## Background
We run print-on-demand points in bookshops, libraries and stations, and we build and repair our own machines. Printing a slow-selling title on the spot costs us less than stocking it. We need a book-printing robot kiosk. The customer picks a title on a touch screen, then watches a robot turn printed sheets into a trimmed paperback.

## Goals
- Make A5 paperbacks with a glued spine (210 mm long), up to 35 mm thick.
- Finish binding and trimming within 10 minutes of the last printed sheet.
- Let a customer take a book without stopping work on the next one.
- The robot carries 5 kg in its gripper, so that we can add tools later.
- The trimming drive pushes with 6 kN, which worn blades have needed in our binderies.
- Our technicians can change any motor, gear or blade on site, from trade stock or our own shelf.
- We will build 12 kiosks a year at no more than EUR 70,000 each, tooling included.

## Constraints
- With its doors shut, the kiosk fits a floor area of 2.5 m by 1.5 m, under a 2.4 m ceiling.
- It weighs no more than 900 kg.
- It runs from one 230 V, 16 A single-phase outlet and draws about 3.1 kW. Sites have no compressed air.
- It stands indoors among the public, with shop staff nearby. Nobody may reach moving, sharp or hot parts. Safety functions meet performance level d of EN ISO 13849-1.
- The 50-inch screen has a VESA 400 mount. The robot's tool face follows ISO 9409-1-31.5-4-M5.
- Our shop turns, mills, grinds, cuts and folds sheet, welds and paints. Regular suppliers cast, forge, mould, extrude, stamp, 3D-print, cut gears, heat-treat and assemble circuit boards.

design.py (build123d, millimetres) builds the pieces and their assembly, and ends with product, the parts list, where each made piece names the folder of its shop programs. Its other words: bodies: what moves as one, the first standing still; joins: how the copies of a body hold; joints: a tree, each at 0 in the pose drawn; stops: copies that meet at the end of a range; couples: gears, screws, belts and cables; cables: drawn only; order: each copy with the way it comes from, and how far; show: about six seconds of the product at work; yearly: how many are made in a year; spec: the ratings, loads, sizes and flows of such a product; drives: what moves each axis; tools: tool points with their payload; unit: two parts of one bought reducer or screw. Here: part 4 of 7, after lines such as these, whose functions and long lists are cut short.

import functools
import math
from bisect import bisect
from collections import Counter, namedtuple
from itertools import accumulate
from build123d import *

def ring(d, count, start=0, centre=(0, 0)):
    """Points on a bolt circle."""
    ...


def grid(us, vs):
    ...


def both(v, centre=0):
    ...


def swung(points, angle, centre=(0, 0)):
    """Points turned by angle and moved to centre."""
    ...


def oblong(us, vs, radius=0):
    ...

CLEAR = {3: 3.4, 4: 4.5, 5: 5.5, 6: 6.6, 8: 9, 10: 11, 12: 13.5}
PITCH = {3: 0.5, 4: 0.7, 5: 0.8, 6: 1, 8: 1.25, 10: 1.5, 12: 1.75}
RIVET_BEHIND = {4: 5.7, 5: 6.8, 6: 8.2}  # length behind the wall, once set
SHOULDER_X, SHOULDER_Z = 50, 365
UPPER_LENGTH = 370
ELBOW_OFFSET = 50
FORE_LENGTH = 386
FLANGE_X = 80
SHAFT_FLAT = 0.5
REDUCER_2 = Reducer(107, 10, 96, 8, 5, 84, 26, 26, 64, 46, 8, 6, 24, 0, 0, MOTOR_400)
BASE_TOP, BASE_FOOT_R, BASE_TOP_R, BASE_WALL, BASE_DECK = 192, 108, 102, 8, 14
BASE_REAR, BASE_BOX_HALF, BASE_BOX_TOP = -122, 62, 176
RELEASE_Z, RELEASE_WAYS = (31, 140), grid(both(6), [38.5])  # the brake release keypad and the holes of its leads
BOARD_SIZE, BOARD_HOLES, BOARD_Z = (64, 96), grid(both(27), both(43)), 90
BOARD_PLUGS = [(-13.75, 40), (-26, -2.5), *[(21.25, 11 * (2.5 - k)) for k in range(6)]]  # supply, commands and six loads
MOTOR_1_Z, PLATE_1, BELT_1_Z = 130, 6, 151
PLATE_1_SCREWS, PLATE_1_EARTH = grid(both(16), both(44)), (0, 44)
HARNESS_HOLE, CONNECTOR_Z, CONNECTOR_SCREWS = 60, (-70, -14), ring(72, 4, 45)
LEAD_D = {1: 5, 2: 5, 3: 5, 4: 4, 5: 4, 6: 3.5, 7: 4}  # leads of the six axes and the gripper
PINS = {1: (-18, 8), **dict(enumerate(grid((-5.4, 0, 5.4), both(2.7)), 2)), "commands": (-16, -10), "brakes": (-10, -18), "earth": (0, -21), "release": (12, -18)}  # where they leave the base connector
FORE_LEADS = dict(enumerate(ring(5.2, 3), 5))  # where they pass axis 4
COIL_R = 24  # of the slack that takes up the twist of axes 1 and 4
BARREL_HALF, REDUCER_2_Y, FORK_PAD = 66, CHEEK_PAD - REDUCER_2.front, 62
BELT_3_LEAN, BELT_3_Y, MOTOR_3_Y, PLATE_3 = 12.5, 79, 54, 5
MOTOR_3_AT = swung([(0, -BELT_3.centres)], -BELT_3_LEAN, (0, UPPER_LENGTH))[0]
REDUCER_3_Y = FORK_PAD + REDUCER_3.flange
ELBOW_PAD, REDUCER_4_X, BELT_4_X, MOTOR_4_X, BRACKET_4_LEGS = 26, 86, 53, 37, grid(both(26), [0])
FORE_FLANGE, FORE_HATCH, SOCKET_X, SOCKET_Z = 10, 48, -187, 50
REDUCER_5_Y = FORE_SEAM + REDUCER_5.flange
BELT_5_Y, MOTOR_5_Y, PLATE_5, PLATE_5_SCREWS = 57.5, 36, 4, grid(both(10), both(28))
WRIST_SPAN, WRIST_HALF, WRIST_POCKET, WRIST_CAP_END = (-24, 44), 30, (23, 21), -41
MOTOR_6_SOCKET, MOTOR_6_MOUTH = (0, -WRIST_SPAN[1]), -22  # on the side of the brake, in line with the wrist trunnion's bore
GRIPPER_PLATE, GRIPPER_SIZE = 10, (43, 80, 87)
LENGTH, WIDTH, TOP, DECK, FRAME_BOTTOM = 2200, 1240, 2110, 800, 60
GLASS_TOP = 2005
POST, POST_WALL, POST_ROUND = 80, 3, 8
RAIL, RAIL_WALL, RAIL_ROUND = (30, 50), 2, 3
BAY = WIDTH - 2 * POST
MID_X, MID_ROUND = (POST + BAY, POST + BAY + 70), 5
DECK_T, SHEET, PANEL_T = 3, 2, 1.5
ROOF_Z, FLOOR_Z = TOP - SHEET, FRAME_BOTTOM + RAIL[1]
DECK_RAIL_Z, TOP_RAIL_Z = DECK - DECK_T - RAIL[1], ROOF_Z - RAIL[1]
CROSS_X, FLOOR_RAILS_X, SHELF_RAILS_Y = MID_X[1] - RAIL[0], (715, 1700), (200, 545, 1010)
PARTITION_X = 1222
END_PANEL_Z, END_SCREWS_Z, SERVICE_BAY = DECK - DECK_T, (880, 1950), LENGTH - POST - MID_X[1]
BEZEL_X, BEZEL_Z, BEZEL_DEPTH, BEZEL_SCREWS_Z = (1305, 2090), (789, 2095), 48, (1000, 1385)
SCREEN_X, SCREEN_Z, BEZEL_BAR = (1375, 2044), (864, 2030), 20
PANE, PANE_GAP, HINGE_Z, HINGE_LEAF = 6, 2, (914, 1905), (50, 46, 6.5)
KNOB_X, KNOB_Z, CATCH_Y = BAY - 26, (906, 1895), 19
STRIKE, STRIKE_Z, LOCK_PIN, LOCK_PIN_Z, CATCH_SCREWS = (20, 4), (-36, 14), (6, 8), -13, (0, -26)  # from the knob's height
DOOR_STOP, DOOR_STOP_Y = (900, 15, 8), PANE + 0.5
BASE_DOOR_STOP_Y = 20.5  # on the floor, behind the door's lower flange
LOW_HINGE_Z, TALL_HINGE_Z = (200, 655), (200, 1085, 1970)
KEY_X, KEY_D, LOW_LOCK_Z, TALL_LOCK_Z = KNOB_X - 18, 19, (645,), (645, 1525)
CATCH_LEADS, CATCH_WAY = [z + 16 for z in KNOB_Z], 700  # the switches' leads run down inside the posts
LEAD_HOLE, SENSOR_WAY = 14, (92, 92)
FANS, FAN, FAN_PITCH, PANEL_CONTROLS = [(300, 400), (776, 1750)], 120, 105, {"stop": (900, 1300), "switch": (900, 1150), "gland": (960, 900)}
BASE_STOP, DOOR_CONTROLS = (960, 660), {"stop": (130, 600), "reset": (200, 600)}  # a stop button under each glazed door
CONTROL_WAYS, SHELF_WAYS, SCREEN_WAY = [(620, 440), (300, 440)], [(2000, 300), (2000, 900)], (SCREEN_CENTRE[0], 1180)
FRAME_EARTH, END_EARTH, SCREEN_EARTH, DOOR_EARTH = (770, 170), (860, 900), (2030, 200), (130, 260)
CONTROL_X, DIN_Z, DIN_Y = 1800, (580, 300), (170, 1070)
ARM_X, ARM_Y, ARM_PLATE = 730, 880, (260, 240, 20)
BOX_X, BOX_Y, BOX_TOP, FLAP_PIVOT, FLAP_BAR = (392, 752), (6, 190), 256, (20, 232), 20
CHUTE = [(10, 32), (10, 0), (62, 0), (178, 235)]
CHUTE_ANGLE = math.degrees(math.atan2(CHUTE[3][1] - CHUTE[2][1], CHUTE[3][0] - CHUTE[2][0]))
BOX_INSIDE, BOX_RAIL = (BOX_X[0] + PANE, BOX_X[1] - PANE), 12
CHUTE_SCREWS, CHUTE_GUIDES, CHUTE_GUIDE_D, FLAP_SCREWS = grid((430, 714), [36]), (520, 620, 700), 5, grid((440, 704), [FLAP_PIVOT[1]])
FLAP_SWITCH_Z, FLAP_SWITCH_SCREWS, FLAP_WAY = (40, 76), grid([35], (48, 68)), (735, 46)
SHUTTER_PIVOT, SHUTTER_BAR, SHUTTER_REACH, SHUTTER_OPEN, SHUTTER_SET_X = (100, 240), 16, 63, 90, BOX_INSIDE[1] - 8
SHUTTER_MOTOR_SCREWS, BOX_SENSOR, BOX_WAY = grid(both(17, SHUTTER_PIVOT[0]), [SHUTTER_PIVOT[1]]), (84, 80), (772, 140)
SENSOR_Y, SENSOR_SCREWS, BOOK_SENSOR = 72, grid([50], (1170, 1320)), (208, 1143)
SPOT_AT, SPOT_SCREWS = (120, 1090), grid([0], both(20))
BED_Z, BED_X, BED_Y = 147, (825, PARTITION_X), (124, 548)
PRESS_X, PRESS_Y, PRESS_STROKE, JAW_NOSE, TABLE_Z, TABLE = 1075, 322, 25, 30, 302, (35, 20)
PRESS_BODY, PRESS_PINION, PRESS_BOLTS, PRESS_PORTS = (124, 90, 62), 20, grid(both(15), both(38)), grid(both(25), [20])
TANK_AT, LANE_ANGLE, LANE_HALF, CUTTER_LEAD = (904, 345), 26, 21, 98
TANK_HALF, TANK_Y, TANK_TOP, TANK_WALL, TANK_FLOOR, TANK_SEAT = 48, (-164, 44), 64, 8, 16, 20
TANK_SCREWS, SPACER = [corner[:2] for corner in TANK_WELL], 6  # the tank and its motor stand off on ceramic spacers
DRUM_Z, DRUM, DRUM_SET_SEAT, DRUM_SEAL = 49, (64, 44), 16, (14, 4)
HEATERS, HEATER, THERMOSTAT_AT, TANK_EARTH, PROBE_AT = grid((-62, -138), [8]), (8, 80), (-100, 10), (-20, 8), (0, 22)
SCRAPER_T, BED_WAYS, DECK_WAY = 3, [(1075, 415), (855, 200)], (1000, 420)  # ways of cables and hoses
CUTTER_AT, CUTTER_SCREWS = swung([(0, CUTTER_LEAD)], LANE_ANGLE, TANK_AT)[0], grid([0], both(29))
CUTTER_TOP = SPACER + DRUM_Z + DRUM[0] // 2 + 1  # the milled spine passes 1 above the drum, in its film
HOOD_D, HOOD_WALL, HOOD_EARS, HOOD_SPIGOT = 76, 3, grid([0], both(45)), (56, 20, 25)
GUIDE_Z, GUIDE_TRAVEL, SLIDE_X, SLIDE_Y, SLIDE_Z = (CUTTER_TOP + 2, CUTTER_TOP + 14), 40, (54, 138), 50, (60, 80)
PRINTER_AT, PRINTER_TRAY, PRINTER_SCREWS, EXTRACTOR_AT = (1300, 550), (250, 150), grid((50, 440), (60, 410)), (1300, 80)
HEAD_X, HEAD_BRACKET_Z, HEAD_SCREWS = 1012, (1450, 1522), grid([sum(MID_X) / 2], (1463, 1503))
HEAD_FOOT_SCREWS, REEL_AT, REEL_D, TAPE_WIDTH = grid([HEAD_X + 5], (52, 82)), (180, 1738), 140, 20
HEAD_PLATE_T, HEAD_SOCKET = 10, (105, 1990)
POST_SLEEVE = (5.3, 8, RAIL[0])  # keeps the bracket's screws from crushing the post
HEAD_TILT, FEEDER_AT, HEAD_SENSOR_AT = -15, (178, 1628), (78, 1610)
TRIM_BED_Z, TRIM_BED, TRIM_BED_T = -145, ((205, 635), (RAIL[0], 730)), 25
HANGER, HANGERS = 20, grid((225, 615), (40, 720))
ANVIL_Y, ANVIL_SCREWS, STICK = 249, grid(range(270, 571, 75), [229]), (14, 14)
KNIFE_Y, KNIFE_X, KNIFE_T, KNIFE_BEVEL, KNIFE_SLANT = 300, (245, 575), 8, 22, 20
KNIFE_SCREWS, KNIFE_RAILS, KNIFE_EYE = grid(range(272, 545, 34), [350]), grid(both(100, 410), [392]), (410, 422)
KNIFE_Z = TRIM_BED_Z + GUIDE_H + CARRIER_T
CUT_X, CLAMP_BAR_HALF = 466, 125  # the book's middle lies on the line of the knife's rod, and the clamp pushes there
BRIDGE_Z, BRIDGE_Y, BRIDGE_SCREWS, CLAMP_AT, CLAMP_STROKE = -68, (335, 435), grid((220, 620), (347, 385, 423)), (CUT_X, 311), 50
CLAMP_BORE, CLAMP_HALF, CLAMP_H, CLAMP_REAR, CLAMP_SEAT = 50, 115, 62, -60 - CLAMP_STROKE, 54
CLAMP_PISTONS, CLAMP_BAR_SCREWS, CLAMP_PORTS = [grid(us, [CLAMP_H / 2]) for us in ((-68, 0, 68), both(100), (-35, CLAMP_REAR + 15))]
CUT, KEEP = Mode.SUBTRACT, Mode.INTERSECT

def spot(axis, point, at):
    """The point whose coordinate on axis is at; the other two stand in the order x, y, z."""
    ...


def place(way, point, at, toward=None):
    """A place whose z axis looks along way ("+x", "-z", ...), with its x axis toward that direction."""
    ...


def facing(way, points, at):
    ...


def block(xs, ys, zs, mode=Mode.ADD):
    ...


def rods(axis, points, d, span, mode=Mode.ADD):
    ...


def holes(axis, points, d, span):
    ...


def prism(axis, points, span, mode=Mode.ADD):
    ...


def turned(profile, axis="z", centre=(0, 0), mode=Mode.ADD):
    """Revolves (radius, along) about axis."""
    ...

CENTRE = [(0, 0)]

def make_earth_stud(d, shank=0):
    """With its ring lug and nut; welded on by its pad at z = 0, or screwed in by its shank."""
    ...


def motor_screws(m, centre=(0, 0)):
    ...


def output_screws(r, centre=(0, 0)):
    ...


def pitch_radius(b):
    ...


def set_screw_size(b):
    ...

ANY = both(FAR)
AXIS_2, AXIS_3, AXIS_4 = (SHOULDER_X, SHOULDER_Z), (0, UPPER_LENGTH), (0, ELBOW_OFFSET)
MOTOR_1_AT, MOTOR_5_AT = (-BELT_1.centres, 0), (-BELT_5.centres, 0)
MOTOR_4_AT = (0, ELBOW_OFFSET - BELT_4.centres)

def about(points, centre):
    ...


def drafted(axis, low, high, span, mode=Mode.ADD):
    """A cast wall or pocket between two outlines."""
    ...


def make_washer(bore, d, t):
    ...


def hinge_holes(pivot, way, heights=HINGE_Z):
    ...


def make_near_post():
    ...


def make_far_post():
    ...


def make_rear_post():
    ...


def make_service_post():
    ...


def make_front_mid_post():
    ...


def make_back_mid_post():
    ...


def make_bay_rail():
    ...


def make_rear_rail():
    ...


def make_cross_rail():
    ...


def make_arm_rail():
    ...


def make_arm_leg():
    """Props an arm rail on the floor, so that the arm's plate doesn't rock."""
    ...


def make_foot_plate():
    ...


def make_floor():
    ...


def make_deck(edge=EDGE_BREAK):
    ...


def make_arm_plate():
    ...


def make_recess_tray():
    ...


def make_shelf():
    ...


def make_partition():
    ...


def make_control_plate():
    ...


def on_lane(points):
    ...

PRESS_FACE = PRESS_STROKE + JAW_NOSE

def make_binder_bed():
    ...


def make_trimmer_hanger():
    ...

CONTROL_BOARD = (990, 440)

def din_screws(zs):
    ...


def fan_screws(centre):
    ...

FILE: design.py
@functools.cache
def make_din_rail():
    """EN 60715, 35 x 7.5."""
    with BuildPart() as din:
        prism("y", [(0, -13.5), (6.5, -13.5), (6.5, -17.5), (7.5, -17.5), (7.5, -12.5), (1, -12.5), (1, 12.5), (7.5, 12.5), (7.5, 17.5), (6.5, 17.5), (6.5, 13.5), (0, 13.5)], DIN_Y)
        holes("x", din_screws([0]), CLEAR[5], ANY)
    return din.part


@functools.cache
def make_rail_device(width, height, depth, sockets):
    """A case that hooks behind the rail's lips and is held there by its spring clip, with its sockets down the front."""
    with BuildPart() as device:
        prism("x", oblong(both(width / 2), both(height / 2), 2), (4, 4 + depth))
        block((4, 7.5), ANY, both(14), CUT)
        block((6.45, 7.5), ANY, both(17.5), CUT)
        for k in range(sockets):
            block((depth - 4, depth + 4), both(min(width / 2 - 3, 9)), both(height / sockets / 4, height * ((k + 0.5) / sockets - 0.5)), CUT)
    return device.part


@functools.cache
def make_fan():
    with BuildPart() as fan:
        prism("z", oblong(both(FAN / 2), both(FAN / 2), 6), (0, 25))
        holes("z", CENTRE, FAN - 6, (0, 25))
        rods("z", CENTRE, 42, (2, 25))
        for k in range(7):
            prism("z", swung([(18, -6), (58, -10), (58, 10), (18, 6)], 360 * k / 7), (10, 12))
        holes("z", fan_screws((0, 0)), 4, (0, 25))
    return fan.part


def panel_unit(thread, head, neck, bore=0):
    """A head in front of the panel, on a threaded neck."""
    with BuildPart() as unit:
        turned([(bore / 2, -neck), (thread / 2, -neck), (thread / 2, 0), *head, (bore / 2, head[-1][1])])
    return unit.part


@functools.cache
def make_stop_button():
    return panel_unit(22, [(15, 0), (15, 12), (9, 12), (9, 20), (20, 20), (20, 32, 8)], 12)


@functools.cache
def make_main_switch():
    return panel_unit(22, [(24, 0), (24, 8), (12, 8), (10, 28)], 12)


@functools.cache
def make_reset_switch():
    with BuildPart() as switch:
        add(panel_unit(22, [(15, 0), (15, 8), (11, 8), (11, 14, 1)], 12))
        block(both(1), both(4), (8, 14), CUT)
    return switch.part


@functools.cache
def make_mains_gland():
    return panel_unit(20, [(13, 0), (13, 6), (11, 6), (11, 24, 4)], 10, 11)


@functools.cache
def make_contact_block(d, length):
    """Screws on a button's neck, behind the panel."""
    with BuildPart() as contacts:
        rods("z", CENTRE, d, (-length, 0))
        holes("z", CENTRE, 22, (-13, 0))
    return contacts.part


@functools.cache
def make_lock_nut(thread):
    with BuildPart() as nut:
        prism("z", ring(1.2 * thread + 5, 6), (-4, 0))
        holes("z", CENTRE, thread, ANY)
    return nut.part


@functools.cache
def make_grommet(hole, t):
    """Snaps into a wall of thickness t below z = 0."""
    r = hole / 2
    with BuildPart() as grommet:
        turned([(r - 2, 1.5), (r + 1.5, 1.5), (r + 1.5, 0), (r, 0), (r, -t), (r + 0.6, -t), (r - 0.5, -t - 1.5), (r - 2, -t - 1.5)])
    return grommet.part


@functools.cache
def make_head_socket():
    """Bulkhead socket with an angled plug that points toward -y."""
    with BuildPart() as socket:
        add(panel_unit(16, [(11, 0), (11, 29, 4)], 12))
        turned([(0, 0), (10, 0), (10, -28), (9, -30), (9, -55), (6, -66), (0, -66)], "y", (0, 15))
    return socket.part


@functools.cache
def make_printer():
    """Stacks cover and pages, in turn, on a tray that is notched for the lower jaw. Its paper trays draw out through the service door."""
    y, z = PRINTER_TRAY
    with BuildPart() as printer:
        prism("z", oblong((0, 540), (0, 470), 15), (0, 590))
        block((0, 340), both(125, y), (z, z + 90), CUT)
        rods("y", [(327, z + 58), (327, z + 79)], 20, both(125, y))
        block((-55, 0), both(105, y), (z - 6, z))
        block((-55, -15), both(40, y), (z - 6, z), CUT)
        for stop in both(75, y):
            block((-55, -52), both(15, stop), (z, z + 42))
        block((0, 2), ANY, (430, 433), CUT)
        for seam in (50, 250, 430):
            block(ANY, (468, 470), (seam, seam + 3), CUT)
            block(both(60, 270), (455, 470), (seam + 15, seam + 35), CUT)
        holes("z", PRINTER_SCREWS, 6, (0, 16))
    return printer.part


SUCTION = (CUTTER_AT[1] + HOOD_SPIGOT[1], BED_Z + HOOD_SPIGOT[2])


@functools.cache
def make_extractor():
    """Draws the cutter's dust through a hose, and the glue's fumes through the slot behind the binder."""
    with BuildPart() as extractor:
        prism("z", oblong((0, 460), (0, 440), 15), (0, 320))
        rods("x", about([SUCTION], (-EXTRACTOR_AT[1], 0)), 20, (-15, 0))
        for z in range(230, 280, 10):
            block((0, 6), (60, 400), (z, z + 5), CUT)
    return extractor.part


@functools.cache
def make_keypad():
    with BuildPart() as terminal:
        prism("x", oblong((0, 143), (0, 181), 6), (4, 50))
        prism("x", oblong((8, 130), (52, 161), 5), (2, 4))
        block((2, 3), (20, 108), (112, 152), CUT)
        for y, z in grid((80, 97, 114), (68, 82, 96)):
            block((0, 2), both(5.5, y), both(4, z))
        rods("x", [(46, 90)], 24, (0, 2))
    return terminal.part


@functools.cache
def make_compressor():
    with BuildPart() as compressor:
        prism("z", oblong(both(170), both(110), 20), (0, 20))
        turned([(0, -170), (90, -170, 45), (90, 170, 45), (0, 170)], "x", (0, 105))
        turned([(0, 180), (75, 180), (75, 330, 40), (0, 330)])
        block((60, 95), both(25), (245, 290))
    return compressor.part


@functools.cache
def make_bin():
    with BuildPart() as tub:
        drafted("z", oblong(both(140), both(130), 20), oblong(both(160), both(150), 25), (0, 360))
        drafted("z", oblong(both(137), both(127), 17), oblong(both(157), both(147), 22), (3, 360), CUT)
    return tub.part


# ---------------------------------------------------------------- places
HERE = Location()
ON_DECK = Pos(0, 0, DECK)
CORNERS = [Pos(0, 0), Pos(0, WIDTH) * Rot(Z=-90), Pos(LENGTH, 0) * Rot(Z=90), Pos(LENGTH, WIDTH) * Rot(Z=180)]
FRONT_BAY, END_BAY, REAR_BAY, SERVICE_SIDE = [corner * Pos(POST, 0) for corner in CORNERS]
BACK_BAY = Pos(MID_X[0], WIDTH) * Rot(Z=180)
CELL_BAYS = [FRONT_BAY, END_BAY, BACK_BAY]
Door = namedtuple("Door", "bay width proud hinges locks")  # proud: of the posts, on their trims
DOORWAYS = {
    "front door": Door(FRONT_BAY, BAY, SHEET, HINGE_Z, KNOB_Z), "end door": Door(END_BAY, BAY, SHEET, HINGE_Z, KNOB_Z), "back door": Door(BACK_BAY, BAY, 0, HINGE_Z, KNOB_Z),
    "base door": Door(FRONT_BAY, BAY, 0, LOW_HINGE_Z, LOW_LOCK_Z), "service door": Door(SERVICE_SIDE, SERVICE_BAY, SHEET, TALL_HINGE_Z, TALL_LOCK_Z), "control door": Door(REAR_BAY, BAY, SHEET, LOW_HINGE_Z, LOW_LOCK_Z),
}
DOORS = [door.bay * Pos(PANE_GAP, -door.proud) for door in DOORWAYS.values()]
BASE_DOOR, SERVICE_DOOR, CONTROL_DOOR = DOORS[3:]
HINGES = [at * Pos(0, 0, z) for at, door in zip(DOORS, DOORWAYS.values()) for z in door.hinges]
LOCKS = [at * Pos(door.width - BAY, 0, z) for at, door in zip(DOORS, DOORWAYS.values()) for z in door.locks]
HINGE_NUTS = [door.bay * at for door in DOORWAYS.values() for at in facing("-y", hinge_holes(PANE_GAP, -1, door.hinges), 0)]
STOP_Z, STOP_X = (KNOB_Z[0] + KNOB_Z[1] + sum(STRIKE_Z)) / 2 + 5, BAY / 2 - PANE_GAP

PANE_STOPS = [Pos(-PANE_GAP, 0, STOP_Z) * Rot(Y=90), Pos(BAY - PANE_GAP, 0, STOP_Z) * Rot(Y=-90), Pos(STOP_X, 0, GLASS_TOP - DOOR_STOP[1]), Pos(STOP_X, 0, DECK)]
BASE_DOOR_STOP = BASE_DOOR * Pos(STOP_X, BASE_DOOR_STOP_Y - DOOR_STOP_Y, FLOOR_Z + SHEET)
STOP_BUTTONS = [REAR_BAY * place("-y", PANEL_CONTROLS["stop"], 0), BASE_DOOR * place("-y", DOOR_CONTROLS["stop"], 0), *[bay * place("-y", BASE_STOP, 0) for bay in CELL_BAYS[1:]]]
RESET, FAN_SEATS = BASE_DOOR * place("-y", DOOR_CONTROLS["reset"], 0), [sheet * place("+y", at, 0) for sheet, at in zip((CONTROL_DOOR, REAR_BAY), FANS)]
FEET = grid((POST / 2, MID_X[0] + 25, LENGTH - POST / 2), (POST / 2, WIDTH - POST / 2))
BEZEL_BARS = [Pos(BEZEL_X[0] + SHEET + BEZEL_BAR / 2, -BEZEL_BAR / 2), Pos(BEZEL_X[1] - SHEET - BEZEL_BAR / 2, -BEZEL_BAR / 2) * Rot(Z=180)]
ON_CHUTE = Pos(0, *CHUTE[2]) * Rot(X=CHUTE_ANGLE - 90) * Pos(0, -PANEL_T - CHUTE_GUIDE_D / 2)
SHUTTER = ON_DECK * Pos(0, *SHUTTER_PIVOT) * Rot(X=CHUTE_ANGLE - 90)

ARM = Pos(ARM_X, ARM_Y, DECK) * Rot(Z=-90)
UPPER = ARM * Pos(SHOULDER_X, 0, SHOULDER_Z)
ELBOW = UPPER * Pos(0, 0, UPPER_LENGTH)
WRIST = ELBOW * Pos(FORE_LENGTH, 0, ELBOW_OFFSET)
BACK, DOWN_ARM, DOWNWARD = (-1, 0, 0), (MOTOR_3_AT[0], 0, MOTOR_3_AT[1] - UPPER_LENGTH), (0, 0, -1)
GEAR_1, DRIVE_1, LOOP_1 = [ARM * place("+z", point, z, BACK) for point, z in (((0, 0), BASE_TOP), (MOTOR_1_AT, MOTOR_1_Z), ((0, 0), BELT_1_Z))]
GEAR_2, DRIVE_2 = [UPPER * place("+y", (0, 0), y, BACK) for y in (REDUCER_2_Y, REDUCER_2_Y - REDUCER_2.rear)]
GEAR_3, DRIVE_3 = UPPER * place("-y", AXIS_3, REDUCER_3_Y), UPPER * place("+y", MOTOR_3_AT, MOTOR_3_Y)
INPUT_3, ROTOR_3, LOOP_3 = [UPPER * place(way, point, y, DOWN_ARM) for way, point, y in (("-y", AXIS_3, REDUCER_3_Y), ("+y", MOTOR_3_AT, MOTOR_3_Y), ("+y", AXIS_3, BELT_3_Y))]
GEAR_4, DRIVE_4 = ELBOW * place("+x", AXIS_4, REDUCER_4_X), ELBOW * place("+x", MOTOR_4_AT, MOTOR_4_X)
INPUT_4, ROTOR_4, LOOP_4 = [ELBOW * place("+x", point, x, DOWNWARD) for point, x in ((AXIS_4, REDUCER_4_X), (MOTOR_4_AT, MOTOR_4_X), (AXIS_4, BELT_4_X))]
GEAR_5, DRIVE_5, LOOP_5 = [WRIST * place(way, point, y, BACK) for way, point, y in (("-y", (0, 0), REDUCER_5_Y), ("+y", MOTOR_5_AT, MOTOR_5_Y), ("+y", (0, 0), BELT_5_Y))]
GEAR_6 = WRIST * place("+x", (0, 0), WRIST_SPAN[1])
TOOL = WRIST * place("+x", (0, 0), FLANGE_X)
GRIPPER = WRIST * Pos(FLANGE_X + GRIPPER_PLATE, 0, 0)
JAWS = [GRIPPER * Rot(X=turn) * Pos(GRIPPER_SIZE[0] + 2, 0, 0) for turn in (0, 180)]
ARM_BOARD, CABINET_BOARD = ARM * place("+x", (0, BOARD_Z), BASE_REAR), place("+x", CONTROL_BOARD, CONTROL_X + DECK_T)

ON_BED = ON_DECK * Pos(0, 0, BED_Z)
PRESS = ON_BED * Pos(PRESS_X, PRESS_Y)
PRESS_SLIDES = [PRESS * Rot(Z=turn) for turn in (0, 180)]
PRESS_JAWS = [slide * Pos(-PRESS_FACE, 0) for slide in PRESS_SLIDES]
ON_LANE = ON_BED * Pos(*TANK_AT) * Rot(Z=LANE_ANGLE)
ON_TANK = ON_LANE * Pos(0, 0, SPACER)
ON_CUTTER = ON_BED * Pos(*CUTTER_AT)
REEL = place("-x", REEL_AT, HEAD_X)
FEEDER, HEAD_SENSOR = [Pos(HEAD_X, *at) * Rot(X=HEAD_TILT) for at in (FEEDER_AT, HEAD_SENSOR_AT)]
GUIDES = [ON_DECK * Pos(*at, TRIM_BED_Z) * Rot(Z=KNIFE_SLANT) for at in KNIFE_RAILS]
ACTUATOR = ON_DECK * Pos(*KNIFE_EYE, KNIFE_Z) * Rot(Z=KNIFE_SLANT)
CLAMP = ON_DECK * Pos(*CLAMP_AT, BRIDGE_Z) * Rot(Z=-90)
ON_FLOOR = Pos(0, 0, FLOOR_Z + SHEET)
ARM_RAILS_Y = (ARM_Y - ARM_PLATE[1] / 2 - RAIL[0], ARM_Y + ARM_PLATE[1] / 2)
BRACKET_4 = ELBOW * place("+x", AXIS_4, MOTOR_4_X)
ARM_EARTH, GLUE_EARTH = DRIVE_1 * place("-z", PLATE_1_EARTH, 0), ON_TANK * place("-x", TANK_EARTH, -TANK_HALF)
EARTHS = [place("+x", FRAME_EARTH, CONTROL_X + DECK_T), place("+y", SCREEN_EARTH, PANEL_T), REAR_BAY * place("+y", END_EARTH, PANEL_T), CONTROL_DOOR * place("+y", DOOR_EARTH, PANEL_T)]


def on_din(row, y):
    return Pos(CONTROL_X + DECK_T, y, DIN_Z[row])


def on_flat(loop, belt, second, shaft):
    """The set screw of a belt's first or second pulley."""
    return loop * Pos(second * belt.centres, 0) * place("+x", (0, 0), shaft / 2 - SHAFT_FLAT + set_screw_size(belt))


def within(frames, places):
    return [frame * at for frame in frames for at in places]


# ---------------------------------------------------------------- cables and hoses
def point(frame, *xyz):
    return [round(v, 5) for v in (frame * Pos(*xyz)).position]


def run(body, frame, *corners, shift=(0, 0, 0)):
    return [(body, Vector(point(frame, *corner)) + (frame * Pos(*shift)).position - frame.position) for corner in corners]


def fixed(*corners, shift=(0, 0, 0)):
    return run("frame", HERE, *corners, shift=shift)


def cable(d, *runs, bend=None, finish="black rubber"):
    """Straight from corner to corner, with each corner rounded."""
    corners = [corner for part in runs for corner in part]
    corners = [c for c, before in zip(corners, [None, *corners]) if not before or (c[1] - before[1]).length > 0.1]
    legs = [b[1] - a[1] for a, b in zip(corners, corners[1:])]
    wants = [0, *((bend or 4 * d) * math.tan(math.radians(a.get_angle(b)) / 2) for a, b in zip(legs, legs[1:])), 0]
    shares = [min(1, leg.length / (a + b + 1e-9)) for leg, a, b in zip(legs, wants, wants[1:])]
    backs = [want * min(a, b) for want, a, b in zip(wants, [1, *shares], [*shares, 1])]
    through = []
    for k, leg in enumerate(legs):
        way = leg.normalized()
        for (body, at), back in ((corners[k], backs[k]), (corners[k + 1], -backs[k + 1])):
            if not through or (at + way * back - Vector(through[-1][1])).length > 1:
                through.append([body, [round(v, 2) for v in at + way * back], [round(v, 4) for v in way]])
    return {"d": d, "finish": finish, "through": through}


DEVICES = {  # rail, place along it, and the case's width, height, depth and sockets
    **{f"drive {k + 1}": (0, 230 + 55 * k, 45, 160, 140, 7) for k in range(7)}, "resistor": (0, 660, 60, 160, 60, 1), "PC": (0, 840, 180, 150, 110, 4), "supply": (0, 990, 85, 125, 125, 2),
    "breaker": (1, 1010, 36, 85, 70, 2), "contactor 1": (1, 950, 45, 80, 85, 3), "contactor 2": (1, 900, 45, 80, 85, 3), "safety": (1, 850, 45, 100, 115, 8),
    "mains": (1, 770, 85, 130, 70, 10), "relay": (1, 680, 22, 100, 105, 3), "driver": (1, 630, 25, 100, 90, 3), "coupler": (1, 540, 100, 100, 70, 10),
    "switch": (1, 450, 30, 110, 80, 4), "24 V": (1, 400, 40, 110, 70, 8), "valves": (1, 290, 140, 100, 70, 6),
}
LOOM_X, BOARD_PLUG, BOARD_FACE = 2000, 16.6, BASE_REAR + 11


def plug(name, socket, x=LOOM_X):
    """From a device's socket straight out to x."""
    if name == "board":
        return fixed(*[(at, *swung([BOARD_PLUGS[socket]], 0, CONTROL_BOARD)[0]) for at in (CONTROL_X + BOARD_PLUG, x)])
    row, y, _, height, depth, sockets = DEVICES[name]
    return fixed(*[(at, y, DIN_Z[row] + height * ((socket + 0.5) / sockets - 0.5)) for at in (CONTROL_X + DECK_T + depth - 4, x)])


def jumper(d, start, end, x, finish="grey plastic"):
    return cable(d, plug(*start, x), plug(*end, x)[::-1], finish=finish)


LANES = [(0, 0), *ring(20, 6), *ring(40, 12), *ring(60, 18)]


def to_cell(device, lane, x, way=1):
    """From a device through a hole of the control plate, and on under the deck as far as x."""
    y, z = swung([LANES[lane]], 0, CONTROL_WAYS[way])[0]
    out = LOOM_X + 3 * lane
    return plug(*device, out) + fixed((out + 45, (y + plug(*device)[0][1].Y) / 2, z), (out, y, z), (x, y, z))


def in_base(*corners):
    return run("frame", ARM, *corners)


def to_arm(d, device, lane, pin, finish="black rubber"):
    """From a device to the underside of the base connector; pin: forward and aside of axis 1."""
    u, v = pin
    return cable(d, to_cell(device, lane, 1100, 0), in_base((u, 220, -330 + v), (u, v, -330 + v), (u, v, CONNECTOR_Z[0])), finish=finish)


def from_connector(pin, z):
    return in_base((*pin, CONNECTOR_Z[1]), (*pin, z))


def coil(axis, centre, radius, angles, span):
    """The corners of a turn of slack about a joint's axis, from one angle to the other and along span."""
    count = round(abs(angles[1] - angles[0]) / 45)
    steps = [k / count for k in range(count + 1)]
    return [spot(axis, swung([(radius / math.cos(math.pi / 8), 0)], angles[0] + (angles[1] - angles[0]) * t, centre)[0], span[0] + (span[1] - span[0]) * t) for t in steps]


def arm_lead(k):
    """The lead of axis k, or for k = 7 of the gripper. It winds about axes 1, 3, 4 and 5, so that it is bent and not twisted; a loop in the turret pays out 170 for axis 2."""
    d, (u, v) = LEAD_D[k], PINS[k]
    legs = [from_connector(PINS[k], 22), in_base(*coil("z", (0, 0), COIL_R + v, (0, 540), (44 + u, 104 + u)))]
    legs.append(run("turret", ARM, (u, v, 124 + u), (u, v, 242 + v), (u, 46 + u, 242 + v), (-54 - u, 36 + u, 242 + v), (-54 - u, -36 - u, 242 + v), (-20, -80 - u, 242 + v), (u + 30, -90 - v, 242 + v)))
    if k == 2:
        return cable(d, *legs, run("turret", ARM, (20, -91, 290), (9, -91, 345)), run("upper arm", UPPER, (-38, -91, 22), (-18, -90, 46), (0, -90, 47), (0, -90, 30)))
    x, z = swung([(0, -32.8)], 9.5 * (k - 5))[0]
    y = -6 * k
    legs += [run("turret", ARM, (SHOULDER_X + x, -94, 290)), run("upper arm", UPPER, (x, -94, z), (x, y + 4, z), (-20, y + 4, -48), (-50, y + 4, -20), (-48, y + 4, 60), (u - 36, v - 30, 110))]
    if k == 3:
        return cable(d, *legs, run("upper arm", UPPER, (MOTOR_3_AT[0], -52.5, 150), (MOTOR_3_AT[0], -52.5, MOTOR_3_AT[1] - 30)))
    p, q = ring(6.4, 4, 45)[k - 4]
    legs.append(run("upper arm", UPPER, (-50, -47, 162), (-48, -72, 188), (-34, -76, 240), (-40, -77, 320), shift=(p, 0, q)))
    legs.append(run("upper arm", UPPER, *coil("y", AXIS_3, 36 + p, (180, -90), (q - 77, q - 77))))
    legs.append(run("elbow", ELBOW, (0, -80, 0), (0, -29, 0), (-4, -29, 34), shift=(p, 0, q)))
    if k == 4:
        return cable(d, *legs, run("elbow", ELBOW, (-22, -10, 56), (-43.5, 0, 50), (-43.5, 0, 28)))
    p, q = FORE_LEADS[k]
    legs.append(run("elbow", ELBOW, (6, -10, ELBOW_OFFSET), (26, 0, ELBOW_OFFSET), (FORE_LENGTH - 250, 0, ELBOW_OFFSET), shift=(0, p, q)))
    legs.append(run("forearm", WRIST, *coil("x", (0, 0), COIL_R + p, (-360, 180), (q - 244, q - 204))))
    ends = {
        5: run("forearm", WRIST, (-170, -22, -10), (-130, -40, 34), (-105, -44.5, 40), (-105, -44.5, 20)),
        6: run("forearm", WRIST, (-170, -22, -18), (-130, -32, -26), (-105, -56, -28), (-70, -56, -12), *coil("y", (0, 0), COIL_R, (135, -180), (-58, -58))) + run("wrist", WRIST, (0, -59, 0), (0, MOTOR_6_MOUTH - 24, 0)),
        7: run("forearm", WRIST, (-194, -20, -20), (SOCKET_X, 0, -10), (SOCKET_X, 0, SOCKET_Z - 8)),
    }
    return cable(d, *legs, ends[k])


def brake_lead(k):
    """From the board in the base to the first motor's brake, or to the base connector, which bridges it to the brake cores of another motor's lead."""
    y, z = swung([BOARD_PLUGS[2 + k]], 0, (3.75, BOARD_Z))[0]
    if not k:
        return cable(3.5, in_base((BOARD_FACE, y, z), (BOARD_FACE + 4, 42, z), (-92, 44, 100), (-75, 44, 53), (-75, 29, 53)), bend=11)
    lane, pin = 51 - 3.6 * k, swung([(22, 0)], 25 * k - 5)[0]
    return cable(3.5, in_base((BOARD_FACE, y, z), (BOARD_FACE + 2, lane, z), (BOARD_FACE + 6, lane, 9), (-45, lane - 12, 9)), from_connector(pin, 12)[::-1], bend=11)


def door_lead(door, k):
    """From a switch into its post, down, and out under the deck."""
    inside, face = BAY - PANE_GAP + 18, BAY - PANE_GAP
    near = [[(1130, 100, 600), (1130, 250, 520)], [(130, 100, 600), (130, 60, 540), (1130, 100, 540)], [(150, 1150, 600), (1130, 1100, 540), (1130, 400, 520)]][door]
    legs = run("frame", DOORS[door], (face, CATCH_Y, CATCH_LEADS[k]), (inside + 6 * k, CATCH_Y, CATCH_LEADS[k]), (inside + 6 * k, CATCH_Y, CATCH_WAY + 2.2 - 4.4 * k), (face - 25, CATCH_Y, CATCH_WAY + 2.2 - 4.4 * k), (face - 25, CATCH_Y + 50, 660))
    return cable(4, legs, fixed(*near, shift=(0, 0, 5 * k)), to_cell(("safety", 5), 19 + 2 * door + k, 1250)[::-1], finish="grey plastic")


def from_lock(k):
    """Out of the back of a cabinet door's lock."""
    return run("frame", LOCKS[k], (KNOB_X, 28, 16), (KNOB_X, 70, 16))


def past_hinge(door, frame, z, k):
    """A loop that hangs from a door to the frame, and lets the door open."""
    return run(door, frame, (50, 70, z), (20, 50 + 6 * k, z - 130)) + run("frame", frame, (30, 120 + 6 * k, z - 130), (30, 130 + 6 * k, z))


def under_deck(device, lane, *corners):
    """From a device to the cell, and on by way of the front of the bins."""
    return to_cell(device, lane, 1250) + fixed((1130, 100, 560), shift=(0, *LANES[lane])) + fixed(*corners)


def to_binder(device, lane, way, z, *corners):
    """Up through the deck and a hole of the binder's bed, as far as z above the bed; corners count from the bed."""
    u, v = LANES[lane]
    bed = BED_WAYS[way]
    return to_cell(device, lane, 1150) + run("frame", ON_BED, (*DECK_WAY, -420), (*DECK_WAY, -110), (*bed, -50), (*bed, z), shift=(0.6 * u, 0.6 * v, 0)) + run("frame", ON_BED, *corners)


def at_tank(*corners):
    return run("frame", ON_TANK, *corners)


def to_shelf(device, way, lane, *corners):
    u, v = LANES[lane]
    return plug(*device, LOOM_X + 60) + fixed((LOOM_X + 60, plug(*device)[0][1].Y, 440), (LOOM_X + 20, SHELF_WAYS[way][1], 700), (*SHELF_WAYS[way], 740), (*SHELF_WAYS[way], 850), shift=(u, v, 0)) + fixed(*corners)


def behind_end_panel(name, y=0, dz=0):
    x, z = PANEL_CONTROLS[name]
    return point(REAR_BAY, x, y, z + dz)


def to_stud(stud, *corners):
    """The end of an earth lead, straight onto a stud."""
    return run("frame", stud, *corners, (0, 0, 60), (0, 0, 12))


BOX_LEADS = [
    *[(device, [(x, SHUTTER_PIVOT[0], 140), (x, SHUTTER_PIVOT[0], SHUTTER_PIVOT[1] - 54)]) for device, x in ((("coupler", 0), BOX_X[1] + 17), (("safety", 6), BOX_X[1] + 9))],
    (("coupler", 5), [(782, 112, BOX_SENSOR[1]), (782, *BOX_SENSOR), (BOX_INSIDE[1] + 22, *BOX_SENSOR)]),
]
GREY, AIR, EARTH, HOT = "grey plastic", "blue plastic", "green plastic", "white silicone"
CABLES = [
    # the arm: from the controls to the base connector, and from there on
    *[to_arm(LEAD_D[k], (f"drive {k}", 0) if k < 7 else ("coupler", 0), k, PINS[k]) for k in range(1, 8)],
    to_arm(5, ("drive 1", 6), 8, PINS["commands"]), to_arm(4, ("safety", 3), 9, PINS["brakes"]), to_arm(4, ("mains", 9), 12, PINS["earth"], EARTH), to_arm(4, ("24 V", 7), 13, PINS["release"]),
    cable(5, from_connector(PINS[1], 12), in_base((-75, -58, 23), (-75, -30, 23.5))),
    *[arm_lead(k) for k in range(2, 8)],
    cable(5, from_connector(PINS["commands"], 7), in_base((-88, -44, 7), (BOARD_FACE, -44, 40), (BOARD_FACE, -44, BOARD_Z - 2.5), (BOARD_FACE, -29, BOARD_Z - 2.5))),
    cable(4, from_connector(PINS["brakes"], 12), in_base((-80, -49, 12), (-100, -50, 45), (-106, -46, 110), (BOARD_FACE, -36, 126), (BOARD_FACE, -20, BOARD_Z + 40))),
    cable(4, from_connector(PINS["earth"], 14), in_base((-44, -50, 18)), to_stud(ARM_EARTH), finish=EARTH),
    cable(4, from_connector(PINS["release"], 18), in_base((-30, -38, 18), (-90, -36, 12), (-110, -24, 14), (-110, *RELEASE_WAYS[0]), (BASE_REAR - 3, *RELEASE_WAYS[0])), bend=12),
    cable(4, in_base((BASE_REAR - 3, *RELEASE_WAYS[1]), (-110, *RELEASE_WAYS[1]), (-110, -24, 36), (BOARD_FACE + 2, -40, 50), (BOARD_FACE + 2, -40, BOARD_Z - 10), (BOARD_FACE, -29, BOARD_Z - 10)), bend=12),
    *[brake_lead(k) for k in range(6)],
    cable(4, run("forearm", WRIST, (SOCKET_X + 30, 0, 93), (-110, 5, 93), (-62, 45, 62), (-62, 62, 112), (-14, 70, 122), (8, 76, 55), (-34, 76, 0), (-34, 66, -62)), run("flange", WRIST, (-28, 10, -128), (45, 5, -140), (105, 15, -105), (108, 20, -43.5)), bend=40),
    # mains, to the supply, the drives and the compressor
    cable(11, fixed((2520, 1040, 6), (2310, 1040, 6), behind_end_panel("gland", -110), behind_end_panel("gland", 70), behind_end_panel("switch", 40, -120), behind_end_panel("switch", 40, -22)), bend=45),
    cable(9, fixed(behind_end_panel("switch", 56), behind_end_panel("switch", 120), (2050, 930, 900), (2015, 915, 850), (2015, 915, 700), (2040, 1010, 480)), plug("breaker", 1, 2040)[::-1]),
    jumper(7, ("breaker", 0), ("mains", 0), 1990), jumper(5, ("mains", 1), ("supply", 0), 1975), jumper(5, ("contactor 2", 1), ("relay", 0), 1960),
    jumper(6, ("mains", 3), ("contactor 1", 0), 1965), jumper(6, ("contactor 1", 1), ("contactor 2", 0), 1930), jumper(6, ("contactor 2", 1), ("drive 7", 4), 1990),
    *[jumper(5, (f"drive {k}", 4), (f"drive {k + 1}", 3), 1975) for k in range(1, 7)], jumper(5, ("drive 7", 3), ("resistor", 0), 1980),
    cable(7, to_cell(("mains", 7), 11, 1150, 0), fixed((900, 960, 380), (560, 930, 380), (495, 930, 380))),
    # earth: frame, screen panel, end panel and control door, each on a stud of its own
    cable(4, plug("mains", 9, 1950), to_stud(EARTHS[0], (0, 0, 147)), finish=EARTH),
    cable(4, plug("mains", 9, 1970), to_stud(EARTHS[1]), finish=EARTH),
    cable(4, to_shelf(("mains", 9), 1, 6), to_stud(EARTHS[2]), finish=EARTH),
    cable(4, plug("mains", 9, 2040), past_hinge("control door", CONTROL_DOOR, 300, 0)[::-1], run("control door", EARTHS[3], (0, 0, 68), (0, 0, 12)), finish=EARTH),
    # 24 V and signals within the cabinet
    jumper(6, ("supply", 1), ("24 V", 0), 1995),
    *[jumper(4, ("24 V", 1 + k), end, 1955 + 5 * k) for k, end in enumerate((("PC", 0), ("safety", 0), ("coupler", 3), ("switch", 3), ("drive 7", 5)))],
    jumper(4, ("PC", 1), ("switch", 2), 1960), jumper(4, ("PC", 3), ("drive 7", 2), 1985), jumper(4, ("drive 1", 1), ("coupler", 2), 1985), jumper(4, ("coupler", 2), ("safety", 7), 1970),
    *[jumper(4, (f"drive {k}", a), (f"drive {k + 1}", b), 1970) for k in range(1, 7) for a, b in ((2, 1), (5, 5), (6, 6))],
    *[jumper(4, ("coupler", 4), end, 1950 + 5 * k) for k, end in enumerate((("board", 1), ("valves", 5), ("driver", 2)))], jumper(4, ("board", 2), ("relay", 2), 1950),
    # the stop circuit: its outputs, then buttons, reset key and locks
    *[jumper(3, ("safety", 2), (f"contactor {k}", 2), 1945) for k in (1, 2)], jumper(4, ("safety", 4), ("drive 7", 6), 1975),
    *[jumper(5, ("safety", 3), end, 1965 + 6 * k) for k, end in enumerate((("driver", 0), ("valves", 5), ("coupler", 6), ("board", 0)))],
    cable(5, to_shelf(("safety", 1), 1, 3, (2080, 960, 1300), behind_end_panel("stop", 46))),
    *[cable(4, under_deck(device, 28 + k, (140, 100 + 6 * k, 520)), past_hinge("base door", BASE_DOOR, 520, k)[::-1], run("base door", button, (0, 0, -72), (0, 0, -46)), finish=GREY) for k, (device, button) in enumerate(((("safety", 1), STOP_BUTTONS[1]), (("safety", 6), RESET)))],
    cable(4, under_deck(("safety", 1), 30, (140, 110, 590)), run("frame", STOP_BUTTONS[2], (0, 0, -110), (0, 0, -46)), finish=GREY),
    cable(4, to_cell(("safety", 1), 31, 1250), fixed((1130, 400, 500), (1130, 1120, 560), (260, 1140, 600)), run("frame", STOP_BUTTONS[3], (0, 0, -110), (0, 0, -46)), finish=GREY),
    *[door_lead(door, k) for door in range(3) for k in range(2)],
    cable(4, under_deck(("safety", 5), 27), from_lock(6)[::-1], finish=GREY),
    cable(4, plug("safety", 5, 2030), fixed((2030, 1130, 500), (1300, 1150, 600)), from_lock(7)[::-1], finish=GREY),
    cable(4, to_shelf(("safety", 5), 1, 0, (1950, 1100, 1540)), from_lock(8)[::-1], finish=GREY),
    cable(4, plug("safety", 5, 2050), fixed((2060, 1110, 600)), from_lock(9)[::-1], finish=GREY),
    cable(4, run("frame", ON_DECK, (*FLAP_WAY, FLAP_SWITCH_Z[0]), (*FLAP_WAY, -200)), fixed((1130, 120, 570)), to_cell(("safety", 6), 26, 1250)[::-1], finish=GREY),
    # shutter and box sensor; the shutter's end switch reports to the safety relay
    *[cable(3, under_deck(device, 32 + k), run("frame", ON_DECK, (*BOX_WAY, -200), (*BOX_WAY, 60), shift=(u, v, 0)), run("frame", ON_DECK, *ends), finish=GREY) for k, ((u, v), (device, ends)) in enumerate(zip(ring(4.4, 3), BOX_LEADS))],
    # fans, printer, extractor, screen, keypad and lamp
    cable(4, plug("coupler", 8, 2040), past_hinge("control door", CONTROL_DOOR, 500, 1)[::-1], run("control door", CONTROL_DOOR, (FANS[0][0], 14, 500), (FANS[0][0], 14, FANS[0][1] + FAN / 2))),
    cable(4, to_shelf(("coupler", 9), 1, 5, (2120, 856, 1500), point(REAR_BAY, FANS[1][0], 14, 1640), point(REAR_BAY, FANS[1][0], 14, FANS[1][1] - FAN / 2))),
    *[cable(d, to_shelf(device, 1, lane, (1950, y, 900), (1840, y, 900))) for d, device, lane, y in ((7, ("mains", 4), 1, 940), (5, ("switch", 0), 2, 860))],
    cable(7, to_shelf(("mains", 5), 0, 1, (1900, 340, 900), (1760, 340, 900))),
    *[cable(6, to_shelf(device, 0, lane, (1950, 70, SCREEN_WAY[1]), (SCREEN_WAY[0] + u, 70, SCREEN_WAY[1]), (SCREEN_WAY[0] + u, -6, SCREEN_WAY[1]))) for device, lane, u in ((("mains", 6), 4, -6), (("PC", 2), 5, 6))],
    *[cable(4, to_shelf(device, 0, lane, (1900, 535, z), (1320, 535, z), (1282, 565, z))) for device, lane, z in ((("switch", 1), 0, 870), (("24 V", 6), 2, 885))],
    cable(4, to_shelf(("coupler", 1), 1, 4, (1950, 1090, 2070), (1180, 1090, 2070), (1100, 1090, 2103), (SPOT_AT[0] + 30, 1090, 2103)), finish="white plastic"),
    # tape head: a coiled lead from the socket on the partition
    *[cable(4, to_shelf(device, 0, lane, (1950, HEAD_SOCKET[0] + u, HEAD_SOCKET[1]), (PARTITION_X + 12, HEAD_SOCKET[0] + u, HEAD_SOCKET[1])), finish=GREY) for device, lane, u in ((("board", 6), 3, -2.5), (("coupler", 5), 6, 2.5))],
    cable(7, fixed((1205, 105, 1924), (1205, 100, 1850), (1160, 100, 1750), (1100, 165, 1700), (1085, 215, 1780), (1100, 245, 1920), (1110, 370, 2020), (1100, 442, 1945), (1080, 415, 1800),
                   (1100, 300, 1770), (1030, 300, 1760), (1040, 410, 1746), (1100, 400, 1735), (1080, 290, 1727), (1020, 320, 1700), (1050, 385, 1665), (1075, 290, 1675), (995, 270, 1675), (995, 215, 1655)), bend=70, finish=GREY),
    cable(3, fixed((1000, 160, 1612), (1000, 135, 1590), (1000, 100, 1570), (1000, 60, 1565), (1000, 56, 1594)), finish=GREY),
    # binder: the live core runs from the relay through thermostat and cut-out to both heaters in parallel, the neutral from both back to the terminals
    cable(4, to_binder(("relay", 1), 3, 1, 16), at_tank((-85, -113, 10), (-60, -113, 10)), bend=12, finish=HOT),
    cable(4, at_tank((-60, -87, 10), (-76, -87, 10), (-76, -64, 9), (-58, -64, 9)), bend=12, finish=HOT),
    cable(4, at_tank((-58, -64, 8), (-72, -64, 8), (-72, -66, 34), (-72, -134, 34), (-72, -136, 8), (-58, -136, 8)), bend=12, finish=HOT),
    cable(4, at_tank((-58, -60, 8), (-72, -60, 8), (-72, -60, 40), (-72, -140, 40), (-72, -140, 9), (-58, -140, 9)), bend=12, finish=HOT),
    cable(4, to_binder(("mains", 8), 1, 1, 14), at_tank((-90, -140, 8), (-58, -140, 8)), bend=12, finish=HOT),
    cable(4, to_binder(("mains", 9), 2, 1, 14), run("frame", GLUE_EARTH, (0, 0, 40), (0, 0, 12)), bend=12, finish=EARTH),
    cable(4, to_binder(("coupler", 7), 9, 1, 28), at_tank((-64, -184, 22), (0, -202, 22), (PROBE_AT[0], TANK_Y[0] - 8, PROBE_AT[1])), bend=12, finish=HOT),
    cable(4, to_binder(("board", 7), 4, 0, 14, (1000, 385, 14)), at_tank((67, -44, 8), (67, -44, DRUM_Z - 12))),
    cable(6, to_binder(("driver", 1), 5, 0, 29, (985, 430, 29), (950, 424, 29), (925, 418, 29), (905, 421, 29), (883, 421, 29))),
    cable(4, to_binder(("coupler", 0), 6, 0, 40), run("frame", ON_LANE, (125, 34, 40), (125, 34, SLIDE_Z[0]))),
    *[cable(4, to_binder(("valves", k), 7 + k, 0, z), run("frame", PRESS, (x, 72, z), (x, PRESS_BODY[1] / 2 + 10, z)), bend=12, finish=AIR) for k, (x, z) in enumerate(PRESS_PORTS)],
    cable(3, to_binder(("coupler", 7), 10, 0, 45), run("frame", PRESS, (0, 65, 45), (0, PRESS_BODY[1] / 2, 45)), finish=GREY),
    cable(25, run("frame", ON_DECK, (CUTTER_AT[0] + HOOD_SPIGOT[0], *SUCTION), (EXTRACTOR_AT[0] - 15, *SUCTION)), finish=GREY),
    # trimmer, air supply and book sensor
    cable(8, to_cell(("drive 7", 0), 11, 1150), fixed((900, 600, 560), (600, 680, 580), (400, 780, 600)), run("frame", ACTUATOR, (0, 350, -10), (0, 275, 0))),
    *[cable(4, to_cell(("valves", 2 + k), 12 + k, 1150), fixed((900, 470, 600)), run("frame", CLAMP, (x, 275, -17), (x, 205, z), (x, CLAMP_HALF + 10, z)), finish=AIR) for k, (x, z) in enumerate(CLAMP_PORTS)],
    cable(3, to_cell(("coupler", 7), 14, 1150), fixed((900, 470, 610)), run("frame", CLAMP, (-65, 275, -10), (-65, 205, 45), (-65, CLAMP_HALF, 45)), finish=GREY),
    cable(8, to_cell(("valves", 4), 10, 1150, 0), fixed((900, 930, 217), (570, 930, 217)), finish=AIR),
    cable(3, fixed((BOOK_SENSOR[0], SENSOR_Y - 22, BOOK_SENSOR[1]), (BOOK_SENSOR[0], 34, BOOK_SENSOR[1]), (180, 34, 1112), (140, 92, 1112), (*SENSOR_WAY, 1112), (*SENSOR_WAY, 700), (100, 100, 530), (1130, 140, 530)), to_cell(("coupler", 5), 25, 1250)[::-1], finish=GREY),
]


# ---------------------------------------------------------------- words of the product
WHITE, BLACK, BLUE = "white paint", "black paint", "#16247a paint"
UP, DOWN, EAST, WEST, NORTH, SOUTH = [0, 0, 1], [0, 0, -1], [1, 0, 0], [-1, 0, 0], [0, 1, 0], [0, -1, 0]
FENCE_SIDE, SHOE_SIDE, DOWN_LANE = [point(Rot(Z=LANE_ANGLE), *way) for way in (WEST, EAST, SOUTH)]


def made(folder, material, finish):
    return {"folder": folder, "material": material, "finish": finish}


def bought(name, material=None, finish=None, grams=None, **more):
    return {key: value for key, value in {"bought": name, "material": material, "finish": finish, "grams": grams, **more}.items() if value}


def tapped(d, way, points, face, depth, male=False):
    return [{"male": male, "d": d, "pitch": PITCH[d], "from": spot(way[1], p, face), "to": spot(way[1], p, face - depth * int(way[0] + "1"))} for p in points]


def stud(d, start, end, pitch=None):
    return [{"male": True, "d": d, "pitch": pitch or PITCH[d], "from": [0, 0, start], "to": [0, 0, end]}]


def nut(d, depth, pitch=1.5):
    return [{"male": False, "d": d, "pitch": pitch, "from": [0, 0, 0], "to": [0, 0, -depth]}]


def rivet_nut(d, t):
    end = -t - RIVET_BEHIND[d]
    return bought(f"blind rivet nut M{d}, reduced head, sheet 0.5-3, steel", "steel", "zinc steel", threads=tapped(d, "-z", CENTRE, end, d + 0.5), set=True)


def housing_threads(r):
    return tapped(r.motor.screw, "-z", motor_screws(r.motor), -r.rear, 12) if r.motor else tapped(4, "-z", BRACKET_4_LEGS, -r.rear, 10)


def output_threads(r):
    return tapped(r.out_screw, "+z", output_screws(r), r.front, 2 * r.out_screw)


def pulley_threads(b, bore):
    root = pitch_radius(b) - 0.12 * b.pitch - b.depth - 0.2
    return tapped(set_screw_size(b), "+x", CENTRE, root, root - bore / 2)


def standoff(length):
    return bought(f"hexagon standoff M5 x {length}, male and female", "stainless steel", "stainless steel", threads=stud(5, 0, -10) + tapped(5, "+z", CENTRE, length, 12))


def security_screw():
    return bought("security screw M4 x 10, button head with pin", "stainless steel", "stainless steel", 1, threads=stud(4, 0, -10))


def strike_thread(back):
    return tapped(4, "-y", [(KNOB_X, CATCH_SCREWS[1])], back, PANE + STRIKE[1] - back)


def copies(name, first, last):
    return [f"{name}-{k}" for k in range(first, last + 1)]


def put(*names, way=None, travel=60, **more):
    return {"put": list(names), **({"from": way, "travel": travel} if way else {}), **more}


def joined(kind, piece, *others):
    return [[piece, other, kind] for other in others]


def joint(name, on, moves, frame, limits=None, kind="hinge", axis=(0, 0, 1), **more):
    way = (frame * Pos(*axis)).position - frame.position
    return {"name": name, "type": kind, "on": on, "moves": moves, "at": point(frame, 0, 0, 0), "axis": [round(v, 6) for v in way], **({"range": limits} if limits else {}), **more}


def reducer_couple(k, ratio):
    return {"follows": f"axis {k} input", "drive": f"axis {k}", "ratio": ratio, "between": [f"Axis {k} wave generator-1", f"Axis {k} flexspline-1"], "unit": True}


def belt_couple(k, motor_pulley, input_pulley):
    return {"follows": f"axis {k} motor", "drive": f"axis {k} input", "between": [motor_pulley, input_pulley], "belt": f"Axis {k} belt-1"}


def servo(k, watts, copy, rated, peak, speed):
    return {"joint": f"axis {k}", "by": [f"Motor {watts} W stator-{copy}", f"Motor {watts} W rotor-{copy}"], "rated": rated, "peak": peak, "speed": speed, "brake": True}


def move(seconds, *axes, **others):
    """A taught point of the arm, and what else moves meanwhile."""
    return {"move": {**{f"axis {k + 1}": angle for k, angle in enumerate(axes)}, **{name.replace("_", " "): to for name, to in others.items()}}, "seconds": seconds}

def overhead(x, y, z, turn):
    """The six angles that bring the wrist to a point over the deck, with the gripper pointing down and turned by turn."""
    out, up, fore = math.hypot(x - ARM_X, y - ARM_Y) - SHOULDER_X, z - SHOULDER_Z, math.hypot(FORE_LENGTH, ELBOW_OFFSET)
    bend = math.acos((out ** 2 + up ** 2 - UPPER_LENGTH ** 2 - fore ** 2) / (2 * UPPER_LENGTH * fore))
    swing = math.degrees(math.atan2(x - ARM_X, ARM_Y - y))
    shoulder = math.degrees(math.atan2(out, up) - math.atan2(fore * math.sin(bend), UPPER_LENGTH + fore * math.cos(bend)))
    elbow = math.degrees(bend + math.atan2(ELBOW_OFFSET, FORE_LENGTH)) - 90
    return [round(angle, 2) for angle in (swing, shoulder, elbow, 0, 90 - shoulder - elbow, swing + turn)]


BOOK_T, TO_SPINE, TO_TAIL = 20, 298, 360  # from the wrist, when the book is held by its fore-edge or its head


def in_lane(along, lift=0):
    """The book's middle lies so far before the drum, and its side against the fence."""
    return overhead(*on_lane([(BOOK_T / 2 - LANE_HALF, along)])[0], BED_Z + CUTTER_TOP + TO_SPINE + lift, -90 - LANE_ANGLE)


def in_press(lift=0):
    return overhead(PRESS_X, PRESS_Y, TABLE_Z + TABLE[1] / 2 + TO_SPINE + lift, -90)


def in_trimmer(gap, lift=0):
    """gap: between book and anvil. The knife takes 3 off the tail."""
    return overhead(CUT_X, ANVIL_Y + BOOK_T / 2 + gap, KNIFE_Z + KNIFE_T - 3 + TO_TAIL + lift, 0)


if __name__ == "__main__":
    assembly = Compound(children=[
        CORNERS[0] * make_near_post(),  # Near post-1
        *[FRONT_BAY * Pos(0, 0, z) * make_bay_rail() for z in (FRAME_BOTTOM, DECK_RAIL_Z, TOP_RAIL_Z)],  # Bay rail
        HERE * make_front_mid_post(),  # Front mid post-1
        *[at * make_washer(*POST_SLEEVE) for at in facing("+y", HEAD_SCREWS, 0)],  # Post sleeve
        *[END_BAY * Pos(0, 0, z) * make_bay_rail() for z in (FRAME_BOTTOM, DECK_RAIL_Z, TOP_RAIL_Z)],  # Bay rail
        CORNERS[1] * make_far_post(),  # Far post-1
        *[BACK_BAY * Pos(0, 0, z) * make_bay_rail() for z in (FRAME_BOTTOM, DECK_RAIL_Z, TOP_RAIL_Z)],  # Bay rail
        Pos(0, WIDTH) * make_back_mid_post(),  # Back mid post-1
        *[Pos(MID_X[1], y, z) * make_rear_rail() for y, z in grid((0, WIDTH - RAIL[0]), (FRAME_BOTTOM, TOP_RAIL_Z))],  # Rear rail
        CORNERS[2] * make_rear_post(),  # Rear post-1
        CORNERS[3] * make_service_post(),  # Service post-1
        *[Pos(x + RAIL[0], RAIL[0], z) * Rot(Z=90) * make_cross_rail() for x, z in [(CROSS_X, DECK_RAIL_Z), *grid((CROSS_X, *FLOOR_RAILS_X), [FRAME_BOTTOM])]],  # Cross rail
        *[REAR_BAY * Pos(0, y, z) * make_bay_rail() for y, z in ((0, FRAME_BOTTOM), (0, TOP_RAIL_Z), (POST - RAIL[0], DECK_RAIL_Z), (0, DECK_RAIL_Z))],  # Bay rail
        *[Pos(*at, FRAME_BOTTOM) * make_foot_plate() for at in FEET],  # Foot plate
        Pos(0, 0, FLOOR_Z) * make_floor(),  # Floor-1
        Pos(CONTROL_X, 0) * make_control_plate(),  # Control plate-1
        EARTHS[0] * make_earth_stud(5),  # Earth stud-1
        *[ON_FLOOR * Pos(FLOOR_RAILS_X[0] + sum(RAIL) / 2, y) * Rot(Y=-90) * make_arm_leg() for y in ARM_RAILS_Y],  # Arm leg
        *[Pos(RAIL[0], y, DECK_RAIL_Z) * make_arm_rail() for y in ARM_RAILS_Y],  # Arm rail
        ARM * Pos(0, 0, -DECK_T) * make_arm_plate(),  # Arm plate-1
        *[Pos(MID_X[1], y, DECK_RAIL_Z) * make_rear_rail() for y in SHELF_RAILS_Y],  # Rear rail
        *[ON_DECK * Pos(*at) * make_trimmer_hanger() for at in HANGERS],  # Trimmer hanger
        ON_DECK * make_deck(),  # Deck-1
        ON_DECK * make_recess_tray(),  # Recess tray-1
        ON_DECK * make_shelf(),  # Shelf-1
        ON_DECK * Pos(PARTITION_X, 0) * make_partition(),  # Partition-1
        ON_DECK * make_binder_bed(),  # Binder bed-1
